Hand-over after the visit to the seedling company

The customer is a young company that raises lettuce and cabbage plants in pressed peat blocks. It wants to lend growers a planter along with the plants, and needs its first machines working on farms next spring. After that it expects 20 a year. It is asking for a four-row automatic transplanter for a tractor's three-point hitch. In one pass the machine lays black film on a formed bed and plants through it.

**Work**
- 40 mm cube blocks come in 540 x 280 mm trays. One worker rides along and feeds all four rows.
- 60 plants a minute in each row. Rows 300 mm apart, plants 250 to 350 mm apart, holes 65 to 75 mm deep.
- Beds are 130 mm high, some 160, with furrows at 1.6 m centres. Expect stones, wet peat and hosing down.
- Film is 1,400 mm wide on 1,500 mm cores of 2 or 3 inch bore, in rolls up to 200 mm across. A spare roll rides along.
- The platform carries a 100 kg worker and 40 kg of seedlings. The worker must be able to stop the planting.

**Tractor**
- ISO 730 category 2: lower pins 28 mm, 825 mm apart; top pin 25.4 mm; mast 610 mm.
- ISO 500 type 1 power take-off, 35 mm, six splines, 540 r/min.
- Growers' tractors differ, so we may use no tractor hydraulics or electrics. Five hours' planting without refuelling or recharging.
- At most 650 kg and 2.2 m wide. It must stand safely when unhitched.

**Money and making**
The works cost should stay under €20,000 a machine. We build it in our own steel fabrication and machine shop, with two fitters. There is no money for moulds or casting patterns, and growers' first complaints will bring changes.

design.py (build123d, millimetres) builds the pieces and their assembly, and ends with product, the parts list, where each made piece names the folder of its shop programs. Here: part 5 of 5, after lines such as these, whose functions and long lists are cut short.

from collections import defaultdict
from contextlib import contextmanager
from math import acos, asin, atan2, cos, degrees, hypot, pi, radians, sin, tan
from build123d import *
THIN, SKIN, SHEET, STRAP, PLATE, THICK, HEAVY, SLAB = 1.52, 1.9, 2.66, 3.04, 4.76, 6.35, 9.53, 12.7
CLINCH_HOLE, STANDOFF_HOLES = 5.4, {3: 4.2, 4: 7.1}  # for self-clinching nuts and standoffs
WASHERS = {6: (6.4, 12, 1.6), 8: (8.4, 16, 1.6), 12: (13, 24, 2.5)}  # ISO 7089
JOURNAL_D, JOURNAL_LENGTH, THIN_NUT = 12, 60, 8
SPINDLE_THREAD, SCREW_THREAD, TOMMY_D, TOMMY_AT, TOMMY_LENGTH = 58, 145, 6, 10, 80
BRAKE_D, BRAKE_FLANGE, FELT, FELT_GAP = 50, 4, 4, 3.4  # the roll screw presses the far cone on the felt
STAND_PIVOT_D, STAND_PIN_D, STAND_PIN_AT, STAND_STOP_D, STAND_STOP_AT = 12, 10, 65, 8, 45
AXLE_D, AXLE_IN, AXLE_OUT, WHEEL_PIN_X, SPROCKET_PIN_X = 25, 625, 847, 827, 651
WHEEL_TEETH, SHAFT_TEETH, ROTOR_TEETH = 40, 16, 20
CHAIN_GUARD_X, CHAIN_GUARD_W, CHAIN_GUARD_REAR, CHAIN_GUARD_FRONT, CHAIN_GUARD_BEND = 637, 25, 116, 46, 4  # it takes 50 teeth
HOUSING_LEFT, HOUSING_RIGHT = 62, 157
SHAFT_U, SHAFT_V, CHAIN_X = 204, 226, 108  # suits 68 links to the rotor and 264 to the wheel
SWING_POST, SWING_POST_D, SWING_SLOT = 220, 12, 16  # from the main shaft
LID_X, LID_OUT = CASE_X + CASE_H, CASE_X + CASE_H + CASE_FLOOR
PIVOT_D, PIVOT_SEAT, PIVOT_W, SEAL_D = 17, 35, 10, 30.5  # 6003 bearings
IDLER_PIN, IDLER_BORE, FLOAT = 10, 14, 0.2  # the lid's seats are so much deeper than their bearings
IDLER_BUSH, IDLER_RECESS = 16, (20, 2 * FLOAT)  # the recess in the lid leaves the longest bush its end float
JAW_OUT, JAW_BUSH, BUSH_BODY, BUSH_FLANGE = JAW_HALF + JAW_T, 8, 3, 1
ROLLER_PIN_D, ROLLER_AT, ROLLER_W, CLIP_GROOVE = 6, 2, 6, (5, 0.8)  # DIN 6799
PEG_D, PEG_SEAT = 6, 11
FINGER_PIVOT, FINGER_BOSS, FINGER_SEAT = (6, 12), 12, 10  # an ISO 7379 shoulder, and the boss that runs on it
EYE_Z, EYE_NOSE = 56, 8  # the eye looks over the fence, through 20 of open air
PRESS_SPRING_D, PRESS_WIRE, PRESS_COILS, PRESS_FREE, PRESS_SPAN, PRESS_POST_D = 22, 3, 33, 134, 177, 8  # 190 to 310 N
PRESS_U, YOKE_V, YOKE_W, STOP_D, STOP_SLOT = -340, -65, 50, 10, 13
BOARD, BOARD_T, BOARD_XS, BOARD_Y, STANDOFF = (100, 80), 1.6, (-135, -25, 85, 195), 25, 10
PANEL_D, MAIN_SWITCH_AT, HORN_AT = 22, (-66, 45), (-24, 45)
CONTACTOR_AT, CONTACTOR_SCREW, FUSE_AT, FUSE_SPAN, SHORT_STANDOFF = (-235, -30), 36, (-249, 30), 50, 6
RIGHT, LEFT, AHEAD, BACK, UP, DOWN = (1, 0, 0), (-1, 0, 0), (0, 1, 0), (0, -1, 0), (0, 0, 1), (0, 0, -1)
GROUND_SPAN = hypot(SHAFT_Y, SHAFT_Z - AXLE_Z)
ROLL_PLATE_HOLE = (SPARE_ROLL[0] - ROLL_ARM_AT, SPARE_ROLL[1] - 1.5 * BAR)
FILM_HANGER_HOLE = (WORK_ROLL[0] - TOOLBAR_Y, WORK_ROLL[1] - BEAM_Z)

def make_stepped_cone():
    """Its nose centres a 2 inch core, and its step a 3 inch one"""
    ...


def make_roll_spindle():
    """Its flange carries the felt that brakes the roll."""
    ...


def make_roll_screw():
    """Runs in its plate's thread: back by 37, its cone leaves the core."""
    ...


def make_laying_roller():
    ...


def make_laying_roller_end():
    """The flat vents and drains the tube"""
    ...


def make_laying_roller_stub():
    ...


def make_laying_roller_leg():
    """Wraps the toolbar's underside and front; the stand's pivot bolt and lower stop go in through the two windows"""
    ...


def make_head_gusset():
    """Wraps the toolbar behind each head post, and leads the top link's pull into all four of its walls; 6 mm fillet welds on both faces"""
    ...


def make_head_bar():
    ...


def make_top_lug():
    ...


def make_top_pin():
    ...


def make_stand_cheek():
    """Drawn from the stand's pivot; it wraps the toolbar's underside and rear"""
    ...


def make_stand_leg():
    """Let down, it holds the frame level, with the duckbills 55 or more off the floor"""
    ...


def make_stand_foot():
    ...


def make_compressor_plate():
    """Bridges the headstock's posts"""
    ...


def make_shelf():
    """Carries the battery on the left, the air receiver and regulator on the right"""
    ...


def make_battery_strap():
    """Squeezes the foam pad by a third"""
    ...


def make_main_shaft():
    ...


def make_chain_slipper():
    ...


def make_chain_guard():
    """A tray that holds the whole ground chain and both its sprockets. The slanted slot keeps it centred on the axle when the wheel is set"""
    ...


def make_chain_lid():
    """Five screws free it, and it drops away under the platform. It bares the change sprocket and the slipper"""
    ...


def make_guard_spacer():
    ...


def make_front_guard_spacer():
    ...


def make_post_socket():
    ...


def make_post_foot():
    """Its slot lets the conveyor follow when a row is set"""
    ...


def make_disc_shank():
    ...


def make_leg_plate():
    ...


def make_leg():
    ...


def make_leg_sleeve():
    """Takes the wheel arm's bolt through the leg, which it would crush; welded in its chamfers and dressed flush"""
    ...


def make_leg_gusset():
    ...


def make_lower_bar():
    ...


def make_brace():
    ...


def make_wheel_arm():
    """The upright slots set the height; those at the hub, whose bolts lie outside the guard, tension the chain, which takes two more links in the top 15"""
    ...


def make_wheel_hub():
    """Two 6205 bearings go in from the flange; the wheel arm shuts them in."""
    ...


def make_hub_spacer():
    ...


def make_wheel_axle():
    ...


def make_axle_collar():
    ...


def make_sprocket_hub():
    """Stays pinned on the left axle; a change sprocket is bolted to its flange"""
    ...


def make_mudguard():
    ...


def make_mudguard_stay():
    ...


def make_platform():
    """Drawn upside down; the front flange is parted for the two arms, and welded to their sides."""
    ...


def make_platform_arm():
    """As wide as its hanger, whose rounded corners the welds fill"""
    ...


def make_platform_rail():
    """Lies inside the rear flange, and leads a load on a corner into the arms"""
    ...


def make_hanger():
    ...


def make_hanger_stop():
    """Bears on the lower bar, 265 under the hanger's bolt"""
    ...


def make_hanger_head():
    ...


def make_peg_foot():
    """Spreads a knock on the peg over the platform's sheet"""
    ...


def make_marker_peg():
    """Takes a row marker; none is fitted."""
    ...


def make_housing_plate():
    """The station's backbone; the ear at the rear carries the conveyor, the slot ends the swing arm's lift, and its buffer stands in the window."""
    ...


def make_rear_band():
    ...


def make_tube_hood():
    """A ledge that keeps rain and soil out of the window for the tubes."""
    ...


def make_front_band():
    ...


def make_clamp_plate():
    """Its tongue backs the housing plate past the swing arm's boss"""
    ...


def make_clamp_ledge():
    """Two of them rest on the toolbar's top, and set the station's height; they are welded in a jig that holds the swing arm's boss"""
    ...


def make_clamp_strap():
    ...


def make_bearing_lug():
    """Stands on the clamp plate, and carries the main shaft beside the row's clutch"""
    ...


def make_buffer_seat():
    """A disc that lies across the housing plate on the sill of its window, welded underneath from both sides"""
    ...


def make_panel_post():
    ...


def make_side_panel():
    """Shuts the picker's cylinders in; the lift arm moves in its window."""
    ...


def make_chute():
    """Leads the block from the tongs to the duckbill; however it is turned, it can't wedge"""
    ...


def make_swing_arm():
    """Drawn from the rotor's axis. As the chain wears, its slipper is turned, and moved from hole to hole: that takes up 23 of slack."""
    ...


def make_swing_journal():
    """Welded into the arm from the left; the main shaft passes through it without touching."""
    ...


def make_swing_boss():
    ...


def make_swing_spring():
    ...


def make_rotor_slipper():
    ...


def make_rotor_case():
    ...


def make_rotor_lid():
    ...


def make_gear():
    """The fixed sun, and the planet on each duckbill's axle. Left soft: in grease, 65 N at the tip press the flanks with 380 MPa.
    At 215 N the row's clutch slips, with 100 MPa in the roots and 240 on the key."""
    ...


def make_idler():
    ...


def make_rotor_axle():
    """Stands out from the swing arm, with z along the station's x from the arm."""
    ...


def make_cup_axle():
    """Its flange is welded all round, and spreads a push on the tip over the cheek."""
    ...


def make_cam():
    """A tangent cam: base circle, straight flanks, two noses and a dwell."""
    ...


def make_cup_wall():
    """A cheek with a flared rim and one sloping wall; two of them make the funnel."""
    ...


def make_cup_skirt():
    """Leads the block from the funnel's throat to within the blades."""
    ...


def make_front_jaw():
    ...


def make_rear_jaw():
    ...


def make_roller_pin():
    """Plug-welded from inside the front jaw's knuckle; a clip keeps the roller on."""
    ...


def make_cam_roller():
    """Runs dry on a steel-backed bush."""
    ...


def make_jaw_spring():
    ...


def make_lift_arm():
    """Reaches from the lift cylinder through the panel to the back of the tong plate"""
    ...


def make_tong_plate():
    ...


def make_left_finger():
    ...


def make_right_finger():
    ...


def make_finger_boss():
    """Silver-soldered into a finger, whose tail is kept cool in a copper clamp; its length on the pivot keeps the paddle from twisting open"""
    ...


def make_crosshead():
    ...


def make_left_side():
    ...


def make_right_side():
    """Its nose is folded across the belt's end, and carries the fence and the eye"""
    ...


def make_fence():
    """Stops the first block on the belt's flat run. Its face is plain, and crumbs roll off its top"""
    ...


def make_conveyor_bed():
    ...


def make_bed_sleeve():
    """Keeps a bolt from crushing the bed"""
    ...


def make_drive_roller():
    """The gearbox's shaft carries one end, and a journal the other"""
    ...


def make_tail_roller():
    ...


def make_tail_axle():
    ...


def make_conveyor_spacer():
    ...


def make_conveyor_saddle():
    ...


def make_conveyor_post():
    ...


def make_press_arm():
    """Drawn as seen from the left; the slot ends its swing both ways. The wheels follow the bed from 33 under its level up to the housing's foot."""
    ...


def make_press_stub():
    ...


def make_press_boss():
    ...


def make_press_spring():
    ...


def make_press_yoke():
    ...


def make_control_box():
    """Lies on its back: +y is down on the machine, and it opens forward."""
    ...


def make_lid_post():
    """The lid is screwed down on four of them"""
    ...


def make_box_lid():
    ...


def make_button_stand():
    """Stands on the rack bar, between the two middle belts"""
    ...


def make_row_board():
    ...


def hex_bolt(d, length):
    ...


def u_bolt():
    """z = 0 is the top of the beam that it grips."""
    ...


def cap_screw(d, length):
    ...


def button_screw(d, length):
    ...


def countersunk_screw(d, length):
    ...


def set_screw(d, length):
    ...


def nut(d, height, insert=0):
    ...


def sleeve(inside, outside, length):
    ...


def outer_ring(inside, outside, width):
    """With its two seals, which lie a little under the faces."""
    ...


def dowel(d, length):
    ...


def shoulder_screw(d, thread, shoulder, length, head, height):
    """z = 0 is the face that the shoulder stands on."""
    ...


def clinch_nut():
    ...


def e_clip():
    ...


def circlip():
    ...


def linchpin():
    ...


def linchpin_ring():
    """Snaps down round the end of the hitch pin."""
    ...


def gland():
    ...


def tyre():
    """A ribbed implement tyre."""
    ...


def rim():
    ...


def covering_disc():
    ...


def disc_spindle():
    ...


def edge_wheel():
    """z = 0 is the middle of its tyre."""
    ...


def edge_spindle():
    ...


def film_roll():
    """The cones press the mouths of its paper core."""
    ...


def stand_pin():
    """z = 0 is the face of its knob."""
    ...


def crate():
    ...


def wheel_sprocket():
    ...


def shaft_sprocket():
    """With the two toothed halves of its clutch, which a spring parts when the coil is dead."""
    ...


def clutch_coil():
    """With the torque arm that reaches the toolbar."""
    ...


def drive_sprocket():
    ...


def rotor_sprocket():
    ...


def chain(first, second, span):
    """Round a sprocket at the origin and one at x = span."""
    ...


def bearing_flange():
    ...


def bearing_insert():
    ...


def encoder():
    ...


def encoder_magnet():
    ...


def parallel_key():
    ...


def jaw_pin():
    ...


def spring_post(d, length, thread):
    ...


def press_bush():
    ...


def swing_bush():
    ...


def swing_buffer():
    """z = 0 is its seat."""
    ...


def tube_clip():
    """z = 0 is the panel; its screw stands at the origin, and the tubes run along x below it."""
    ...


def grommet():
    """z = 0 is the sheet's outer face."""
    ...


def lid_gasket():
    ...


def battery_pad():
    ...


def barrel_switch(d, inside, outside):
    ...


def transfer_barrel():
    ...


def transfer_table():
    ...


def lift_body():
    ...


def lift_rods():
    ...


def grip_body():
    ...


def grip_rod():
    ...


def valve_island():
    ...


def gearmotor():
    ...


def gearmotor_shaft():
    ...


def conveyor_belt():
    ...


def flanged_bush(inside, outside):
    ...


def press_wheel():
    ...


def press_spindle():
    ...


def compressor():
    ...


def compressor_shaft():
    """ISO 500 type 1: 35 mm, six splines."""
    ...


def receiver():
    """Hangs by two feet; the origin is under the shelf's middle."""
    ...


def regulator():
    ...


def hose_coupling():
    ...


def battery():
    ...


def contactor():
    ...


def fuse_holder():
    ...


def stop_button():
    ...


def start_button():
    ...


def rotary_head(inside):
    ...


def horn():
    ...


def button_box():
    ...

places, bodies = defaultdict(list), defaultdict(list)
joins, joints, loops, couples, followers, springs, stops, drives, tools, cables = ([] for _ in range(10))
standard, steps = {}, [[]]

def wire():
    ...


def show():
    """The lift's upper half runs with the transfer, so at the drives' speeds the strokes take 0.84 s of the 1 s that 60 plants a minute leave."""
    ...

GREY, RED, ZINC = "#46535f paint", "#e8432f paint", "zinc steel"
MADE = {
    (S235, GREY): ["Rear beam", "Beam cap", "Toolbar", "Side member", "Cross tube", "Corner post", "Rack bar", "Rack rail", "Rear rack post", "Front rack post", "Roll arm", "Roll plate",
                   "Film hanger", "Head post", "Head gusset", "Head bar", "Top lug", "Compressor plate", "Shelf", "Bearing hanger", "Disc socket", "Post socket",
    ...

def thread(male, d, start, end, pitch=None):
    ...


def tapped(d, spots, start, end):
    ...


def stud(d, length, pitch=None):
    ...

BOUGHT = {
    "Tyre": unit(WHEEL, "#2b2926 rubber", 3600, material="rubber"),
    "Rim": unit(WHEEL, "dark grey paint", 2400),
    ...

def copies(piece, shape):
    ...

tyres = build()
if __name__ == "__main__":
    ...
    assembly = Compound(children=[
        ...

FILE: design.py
        *copies("Head gusset", make_head_gusset()),  # Head gusset
        *copies("Head bar", make_head_bar()),  # Head bar
        *copies("Top lug", make_top_lug()),  # Top lug
        *copies("Lower bar", make_lower_bar()),  # Lower bar
        *copies("Leg", make_leg()),  # Leg
        *copies("Leg sleeve", make_leg_sleeve()),  # Leg sleeve
        *copies("Leg plate", make_leg_plate()),  # Leg plate
        *copies("Leg gusset", make_leg_gusset()),  # Leg gusset
        *copies("Brace", make_brace()),  # Brace
        *copies("Wheel hub", make_wheel_hub()),  # Wheel hub
        *copies("Hub spacer", make_hub_spacer()),  # Hub spacer
        *copies("Wheel arm", make_wheel_arm()),  # Wheel arm
        *copies("Wheel axle", make_wheel_axle()),  # Wheel axle
        *copies("Axle collar", make_axle_collar()),  # Axle collar
        *copies("Mudguard", make_mudguard()),  # Mudguard
        *copies("Mudguard stay", make_mudguard_stay()),  # Mudguard stay
        *copies("Control box", make_control_box()),  # Control box
        *copies("Row board", make_row_board()),  # Row board
        *copies("Box lid", make_box_lid()),  # Box lid
        *copies("Housing plate", make_housing_plate()),  # Housing plate
        *copies("Panel post", make_panel_post()),  # Panel post
        *copies("Rear band", make_rear_band()),  # Rear band
        *copies("Press boss", make_press_boss()),  # Press boss
        *copies("Front band", make_front_band()),  # Front band
        *copies("Clamp plate", make_clamp_plate()),  # Clamp plate
        *copies("Rotor case", make_rotor_case()),  # Rotor case
        *copies("Cam", make_cam()),  # Cam
        *copies("Cup wall", make_cup_wall()),  # Cup wall
        *copies("Cup axle", make_cup_axle()),  # Cup axle
        *copies("Front jaw", make_front_jaw()),  # Front jaw
        *copies("Roller pin", make_roller_pin()),  # Roller pin
        *copies("Cam roller", make_cam_roller()),  # Cam roller
        *copies("Rear jaw", make_rear_jaw()),  # Rear jaw
        *copies("Jaw spring", make_jaw_spring()),  # Jaw spring
        *copies("Gear", make_gear()),  # Gear
        *copies("Idler", make_idler()),  # Idler
        *copies("Rotor lid", make_rotor_lid()),  # Rotor lid
        *copies("Rotor axle", make_rotor_axle()),  # Rotor axle
        *copies("Lift arm", make_lift_arm()),  # Lift arm
        *copies("Side panel", make_side_panel()),  # Side panel
        *copies("Chute", make_chute()),  # Chute
        *copies("Conveyor spacer", make_conveyor_spacer()),  # Conveyor spacer
        *copies("Press yoke", make_press_yoke()),  # Press yoke
        *copies("Press arm", make_press_arm()),  # Press arm
        *copies("Press stub", make_press_stub()),  # Press stub
        *copies("Press spring", make_press_spring()),  # Press spring
        *copies("Clamp strap", make_clamp_strap()),  # Clamp strap
        *copies("Main shaft", make_main_shaft()),  # Main shaft
        *copies("Chain slipper", make_chain_slipper()),  # Chain slipper
        *copies("Post foot", make_post_foot()),  # Post foot
        *copies("Post socket", make_post_socket()),  # Post socket
        *copies("Conveyor saddle", make_conveyor_saddle()),  # Conveyor saddle
        *copies("Conveyor post", make_conveyor_post()),  # Conveyor post
        *copies("Left side", make_left_side()),  # Left side
        *copies("Drive roller", make_drive_roller()),  # Drive roller
        *copies("Conveyor bed", make_conveyor_bed()),  # Conveyor bed
        *copies("Bed sleeve", make_bed_sleeve()),  # Bed sleeve
        *copies("Tail axle", make_tail_axle()),  # Tail axle
        *copies("Tail roller", make_tail_roller()),  # Tail roller
        *copies("Right side", make_right_side()),  # Right side
        *copies("Tong plate", make_tong_plate()),  # Tong plate
        *copies("Crosshead", make_crosshead()),  # Crosshead
        *copies("Left finger", make_left_finger()),  # Left finger
        *copies("Right finger", make_right_finger()),  # Right finger
        *copies("Shelf", make_shelf()),  # Shelf
        *copies("Battery strap", make_battery_strap()),  # Battery strap
        *copies("Compressor plate", make_compressor_plate()),  # Compressor plate
        *copies("Platform", make_platform()),  # Platform
        *copies("Platform arm", make_platform_arm()),  # Platform arm
        *copies("Hanger", make_hanger()),  # Hanger
        *copies("Hanger stop", make_hanger_stop()),  # Hanger stop
        *copies("Hanger head", make_hanger_head()),  # Hanger head
        *copies("Peg foot", make_peg_foot()),  # Peg foot
        *copies("Marker peg", make_marker_peg()),  # Marker peg
        *copies("Disc shank", make_disc_shank()),  # Disc shank
        *copies("Roll screw", make_roll_screw()),  # Roll screw
        *copies("Roll spindle", make_roll_spindle()),  # Roll spindle
        *copies("Top pin", make_top_pin()),  # Top pin
        *copies("Stand cheek", make_stand_cheek()),  # Stand cheek
        *copies("Stand leg", make_stand_leg()),  # Stand leg
        *copies("Stand foot", make_stand_foot()),  # Stand foot
        *copies("Button stand", make_button_stand()),  # Button stand
        *copies("Lid post", make_lid_post()),  # Lid post
        *copies("Chain guard", make_chain_guard()),  # Chain guard
        *copies("Guard spacer", make_guard_spacer()),  # Guard spacer
        *copies("Tube hood", make_tube_hood()),  # Tube hood
        *copies("Cup skirt", make_cup_skirt()),  # Cup skirt
        *copies("Fence", make_fence()),  # Fence
        *copies("Laying roller", make_laying_roller()),  # Laying roller
        *copies("Laying roller end", make_laying_roller_end()),  # Laying roller end
        *copies("Laying roller stub", make_laying_roller_stub()),  # Laying roller stub
        *copies("Laying roller leg", make_laying_roller_leg()),  # Laying roller leg
        *copies("Stepped cone", make_stepped_cone()),  # Stepped cone
        *copies("Chain lid", make_chain_lid()),  # Chain lid
        *copies("Front guard spacer", make_front_guard_spacer()),  # Front guard spacer
        *copies("Sprocket hub", make_sprocket_hub()),  # Sprocket hub
        *copies("Platform rail", make_platform_rail()),  # Platform rail
        *copies("Clamp ledge", make_clamp_ledge()),  # Clamp ledge
        *copies("Bearing lug", make_bearing_lug()),  # Bearing lug
        *copies("Buffer seat", make_buffer_seat()),  # Buffer seat
        *copies("Swing arm", make_swing_arm()),  # Swing arm
        *copies("Swing journal", make_swing_journal()),  # Swing journal
        *copies("Swing boss", make_swing_boss()),  # Swing boss
        *copies("Swing spring", make_swing_spring()),  # Swing spring
        *copies("Rotor slipper", make_rotor_slipper()),  # Rotor slipper
        *copies("Finger boss", make_finger_boss()),  # Finger boss
        *copies("Inner ring 6205", sleeve(AXLE_D, 33.6, 15)),  # Inner ring 6205
        *copies("Outer ring 6205", outer_ring(33.6, 52, 15)),  # Outer ring 6205
        *copies("Washer M8", sleeve(*WASHERS[8])),  # Washer M8
        *copies("Wheel sprocket", wheel_sprocket()),  # Wheel sprocket
        *copies("Sprocket pin", dowel(6, 50)),  # Sprocket pin
        *copies("Rim", rim()),  # Rim
        *copies("Tyre", tyre()),  # Tyre
        *copies("Wheel pin", dowel(6, 40)),  # Wheel pin
        *copies("Washer M12", sleeve(*WASHERS[12])),  # Washer M12
        *copies("Standoff", sleeve(3, STANDOFF_HOLES[3], STANDOFF)),  # Standoff
        *copies("Short standoff", sleeve(4, STANDOFF_HOLES[4], SHORT_STANDOFF)),  # Short standoff
        *copies("Long standoff", sleeve(4, STANDOFF_HOLES[4], CHAIN_GUARD_W)),  # Long standoff
        *copies("Clinch nut", clinch_nut()),  # Clinch nut
        *copies("Gland", gland()),  # Gland
        *copies("Contactor", contactor()),  # Contactor
        *copies("Fuse holder", fuse_holder()),  # Fuse holder
        *copies("Stop button", stop_button()),  # Stop button
        *copies("Start button", start_button()),  # Start button
        *copies("Lead knob", rotary_head(12)),  # Lead knob
        *copies("Button box", button_box()),  # Button box
        *copies("Main switch", rotary_head(40)),  # Main switch
        *copies("Horn", horn()),  # Horn
        *copies("Panel nut", sleeve(PANEL_D, 29, 5)),  # Panel nut
        *copies("Lid gasket", lid_gasket()),  # Lid gasket
        *copies("Press bush", press_bush()),  # Press bush
        *copies("Grommet", grommet()),  # Grommet
        *copies("Tube clip", tube_clip()),  # Tube clip
        *copies("Swing buffer", swing_buffer()),  # Swing buffer
        *copies("Inner ring 6003", sleeve(PIVOT_D, 22.8, PIVOT_W)),  # Inner ring 6003
        *copies("Outer ring 6003", outer_ring(22.8, PIVOT_SEAT, PIVOT_W)),  # Outer ring 6003
        *copies("Pin clip", e_clip()),  # Pin clip
        *copies("Jaw post", spring_post(PEG_D, 20, 12)),  # Jaw post
        *copies("Jaw bush", flanged_bush(ROLLER_PIN_D + 0.04, JAW_BUSH)),  # Jaw bush
        *copies("Cam bush", sleeve(ROLLER_PIN_D + 0.06, JAW_BUSH, ROLLER_W)),  # Cam bush
        *copies("Jaw pin", jaw_pin()),  # Jaw pin
        *copies("Key", parallel_key()),  # Key
        *copies("Idler pin", dowel(IDLER_PIN, 40)),  # Idler pin
        *copies("Idler bush", sleeve(IDLER_PIN + 0.05, IDLER_BORE, IDLER_BUSH)),  # Idler bush
        *copies("Rotor sprocket", rotor_sprocket()),  # Rotor sprocket
        *copies("End washer", sleeve(8.4, 24, 2)),  # End washer
        *copies("Rotor switch", barrel_switch(12, HOUSING_RIGHT - LID_OUT - 6.4, 14)),  # Rotor switch
        *copies("Bearing flange", bearing_flange()),  # Bearing flange
        *copies("Bearing insert", bearing_insert()),  # Bearing insert
        *copies("Transfer barrel", transfer_barrel()),  # Transfer barrel
        *copies("Transfer table", transfer_table()),  # Transfer table
        *copies("Lift body", lift_body()),  # Lift body
        *copies("Lift rods", lift_rods()),  # Lift rods
        *copies("Valve island", valve_island()),  # Valve island
        *copies("Press spindle", press_spindle()),  # Press spindle
        *copies("Press wheel", press_wheel()),  # Press wheel
        *copies("Stop screw", shoulder_screw(8, 13, STOP_D, 12, 16, 7)),  # Stop screw
        *copies("Arm post", spring_post(PRESS_POST_D, 26, 9)),  # Arm post
        *copies("Housing post", spring_post(PRESS_POST_D, 38, 11)),  # Housing post
        *copies("Swing bush", swing_bush()),  # Swing bush
        *copies("Swing clip", circlip()),  # Swing clip
        *copies("Swing post", shoulder_screw(10, 16, SWING_POST_D, 40, 18, 9)),  # Swing post
        *copies("Swing anchor", shoulder_screw(10, 16, SWING_POST_D, 30, 18, 9)),  # Swing anchor
        *copies("U-bolt", u_bolt()),  # U-bolt
        *copies("Shaft sprocket", shaft_sprocket()),  # Shaft sprocket
        *copies("Clutch coil", clutch_coil()),  # Clutch coil
        *copies("Drive sprocket", drive_sprocket()),  # Drive sprocket
        *copies("Encoder", encoder()),  # Encoder
        *copies("Encoder magnet", encoder_magnet()),  # Encoder magnet
        *copies("Slipper washer", sleeve(6.4, 18, 1.6)),  # Slipper washer
        *copies("Ground chain", chain(WHEEL_TEETH, SHAFT_TEETH, GROUND_SPAN)),  # Ground chain
        *copies("Rotor chain", chain(ROTOR_TEETH, ROTOR_TEETH, hypot(SHAFT_U, SHAFT_V))),  # Rotor chain
        *copies("Washer M6", sleeve(*WASHERS[6])),  # Washer M6
        *copies("Gearmotor", gearmotor()),  # Gearmotor
        *copies("Gearmotor shaft", gearmotor_shaft()),  # Gearmotor shaft
        *copies("Block eye", barrel_switch(8, SHEET + EYE_NOSE, 14)),  # Block eye
        *copies("Belt", conveyor_belt()),  # Belt
        *copies("Roller bush", flanged_bush(10.02, 12)),  # Roller bush
        *copies("Grip body", grip_body()),  # Grip body
        *copies("Grip rod", grip_rod()),  # Grip rod
        *copies("Finger pivot", shoulder_screw(5, 9.5, FINGER_PIVOT[0] - 0.03, FINGER_PIVOT[1], 10, 4.5)),  # Finger pivot
        *copies("Finger pin", shoulder_screw(4, 6, 5.5, 20, 8.5, 2.4)),  # Finger pin
        *copies("Battery", battery()),  # Battery
        *copies("Battery pad", battery_pad()),  # Battery pad
        *copies("Air receiver", receiver()),  # Air receiver
        *copies("Regulator", regulator()),  # Regulator
        *copies("Compressor", compressor()),  # Compressor
        *copies("Compressor shaft", compressor_shaft()),  # Compressor shaft
        *copies("Hose coupling", hose_coupling()),  # Hose coupling
        *copies("Crate", crate()),  # Crate
        *copies("Disc spindle", disc_spindle()),  # Disc spindle
        *copies("Covering disc", covering_disc()),  # Covering disc
        *copies("Edge spindle", edge_spindle()),  # Edge spindle
        *copies("Edge wheel", edge_wheel()),  # Edge wheel
        *copies("Stand stop", dowel(STAND_STOP_D, 60)),  # Stand stop
        *copies("Stand pin", stand_pin()),  # Stand pin
        *copies("Film roll", film_roll()),  # Film roll
        *copies("Brake felt", sleeve(13, BRAKE_D, FELT)),  # Brake felt
        *copies("Tommy bar", dowel(TOMMY_D, TOMMY_LENGTH)),  # Tommy bar
        *copies("Linchpin", linchpin()),  # Linchpin
        *copies("Linchpin ring", linchpin_ring()),  # Linchpin ring
        *copies("Bolt M5x45", hex_bolt(5, 45)),  # Bolt M5x45
        *copies("Bolt M6x10", hex_bolt(6, 10)),  # Bolt M6x10
        *copies("Bolt M6x12", hex_bolt(6, 12)),  # Bolt M6x12
        *copies("Bolt M6x14", hex_bolt(6, 14)),  # Bolt M6x14
        *copies("Bolt M6x16", hex_bolt(6, 16)),  # Bolt M6x16
        *copies("Bolt M6x25", hex_bolt(6, 25)),  # Bolt M6x25
        *copies("Bolt M6x40", hex_bolt(6, 40)),  # Bolt M6x40
        *copies("Bolt M6x50", hex_bolt(6, 50)),  # Bolt M6x50
        *copies("Bolt M6x55", hex_bolt(6, 55)),  # Bolt M6x55
        *copies("Bolt M6x65", hex_bolt(6, 65)),  # Bolt M6x65
        *copies("Bolt M6x75", hex_bolt(6, 75)),  # Bolt M6x75
        *copies("Bolt M8x12", hex_bolt(8, 12)),  # Bolt M8x12
        *copies("Bolt M8x16", hex_bolt(8, 16)),  # Bolt M8x16
        *copies("Bolt M8x20", hex_bolt(8, 20)),  # Bolt M8x20
        *copies("Bolt M8x25", hex_bolt(8, 25)),  # Bolt M8x25
        *copies("Bolt M8x30", hex_bolt(8, 30)),  # Bolt M8x30
        *copies("Bolt M8x70", hex_bolt(8, 70)),  # Bolt M8x70
        *copies("Bolt M10x20", hex_bolt(10, 20)),  # Bolt M10x20
        *copies("Bolt M10x80", hex_bolt(10, 80)),  # Bolt M10x80
        *copies("Bolt M10x110", hex_bolt(10, 110)),  # Bolt M10x110
        *copies("Bolt M12x70", hex_bolt(12, 70)),  # Bolt M12x70
        *copies("Bolt M12x80", hex_bolt(12, 80)),  # Bolt M12x80
        *copies("Button screw M3x6", button_screw(3, 6)),  # Button screw M3x6
        *copies("Button screw M3x8", button_screw(3, 8)),  # Button screw M3x8
        *copies("Button screw M4x8", button_screw(4, 8)),  # Button screw M4x8
        *copies("Button screw M4x10", button_screw(4, 10)),  # Button screw M4x10
        *copies("Button screw M4x12", button_screw(4, 12)),  # Button screw M4x12
        *copies("Button screw M5x12", button_screw(5, 12)),  # Button screw M5x12
        *copies("Button screw M8x12", button_screw(8, 12)),  # Button screw M8x12
        *copies("Cap screw M3x35", cap_screw(3, 35)),  # Cap screw M3x35
        *copies("Cap screw M4x30", cap_screw(4, 30)),  # Cap screw M4x30
        *copies("Cap screw M5x20", cap_screw(5, 20)),  # Cap screw M5x20
        *copies("Cap screw M6x30", cap_screw(6, 30)),  # Cap screw M6x30
        *copies("Countersunk screw M4x20", countersunk_screw(4, 20)),  # Countersunk screw M4x20
        *copies("Lock nut M6", nut(6, 5.2, 1.8)),  # Lock nut M6
        *copies("Lock nut M8", nut(8, 6.8, 2.4)),  # Lock nut M8
        *copies("Lock nut M10", nut(10, 8.4, 3)),  # Lock nut M10
        *copies("Lock nut M12", nut(12, 10.8, 3.6)),  # Lock nut M12

        *copies("Set screw M4x16", set_screw(4, 16)),  # Set screw M4x16
        *copies("Set screw M5x6", set_screw(5, 6)),  # Set screw M5x6
        *copies("Set screw M6x8", set_screw(6, 8)),  # Set screw M6x8
        *copies("Set screw M6x10", set_screw(6, 10)),  # Set screw M6x10
        *copies("Thin nut M5", nut(5, 2.7)),  # Thin nut M5
        *copies("Thin nut M8", nut(8, 4)),  # Thin nut M8
        *copies("Thin nut M8x1", nut(8, 4)),  # Thin nut M8x1
        *copies("Thin nut M10", nut(10, 5)),  # Thin nut M10
        *copies("Thin nut M12x1.5", nut(12, 6)),  # Thin nut M12x1.5
        *copies("Thin nut M16", nut(16, THIN_NUT)),  # Thin nut M16
    ])

    # Supply: 24 V from the battery, on two cores of 1.5 mm2, through a 10 A fuse, the main switch and the contactor.
    #   The coil is fed through the stop button, then through the start button or the contactor's own holding contact: a released stop starts nothing.
    #   The contactor feeds the main shaft's tooth clutch, 0.85 A on its own cable, so a stop also parts the shaft and the rotors from the ground wheel.
    #   The stop button's other contact sounds the horn, which tells the driver to halt.
    #   24 V, 7 A at most: four row boards (1.5 A each), the clutch, the encoder, the lead knob, and the dump valve, which vents the air at a stop and refills it slowly.
    #   5 V, 60 mA on each board, from its own regulator: controller, the logic of the stepper driver, and a service lamp that is read with the lid off.
    #   Belt motor, 1.2 A a phase: stepper driver A1, plug J2.1, 2, 9 and 10, row cable, valve island, motor cable.
    #   Transfer, lift and grip valves, 42 mA each: transistors Q1-3 with their diodes, J2.3-6, row cable.
    #   Block eye, rotor switch and the cylinders' four reed switches: their own cables to the island, row cable, J2.7, 8 and 11-15, inputs of U2.
    #   If an eye doesn't clear after a pick, its belt steps on by count, a block at a time.
    #   Encoder and lead knob: terminal block, J1.2 and 4 of every board. The rotor switch zeroes the count, and the tongs open so much ahead of
    #   the next duckbill as the counted speed and the knob's fall time ask.
    # Air: compressor, receiver, regulator at 0.4 to 0.5 MPa, a tube to each island, two to each cylinder, and the coiled hose.
    wire()
    pieces = {name: {"folder": name.lower().replace(" ", "_"), "material": material, "finish": finish} for (material, finish), names in MADE.items() for name in names}
    pieces["Roll spindle"]["threads"] = [thread(True, 16, (0, 0, -BRAKE_FLANGE - 4), (0, 0, -BRAKE_FLANGE - SPINDLE_THREAD))]
    pieces["Roll screw"]["threads"] = stud(16, SCREW_THREAD)
    for name, spot in (("Roll plate", ROLL_PLATE_HOLE), ("Film hanger", FILM_HANGER_HOLE)):
        pieces[name]["threads"] = tapped(16, [spot], 0, SLAB)
    product = {
        "name": "Four-row automatic transplanter for block seedlings",
        "yearly": 20,
        "pieces": pieces | BOUGHT | {name: {"bought": size, "finish": ZINC} for name, size in standard.items()},
        "bodies": {"frame": bodies.pop("frame"), **bodies},
        "joins": joins,  # screws in tapped holes also get thread locker, and the rotor's lid flange sealant
        "joints": joints,
        "stops": stops,
        "loops": loops,
        "couples": couples,
        "followers": followers,
        "springs": springs,
        "drives": drives,
        "tools": tools,
        "cables": cables,
        "order": steps[0],
        "rolls": {"along": AHEAD, "wheels": [["left wheel", tyres[0]], ["right wheel", tyres[1]]]},
        "show": show(),
        # A worker of 100 kg and 40 kg of seedlings
        "carries": [{"on": ["Platform-1"], "newtons": 1400}],
        "stands": False,
        "part_of": "tractor",
        "mounted": ["Lower pin-1", "Lower pin-2", "Top pin-1"],
        "spec": {"grams": 500000, "volts": 24, "watts": 130},
    }
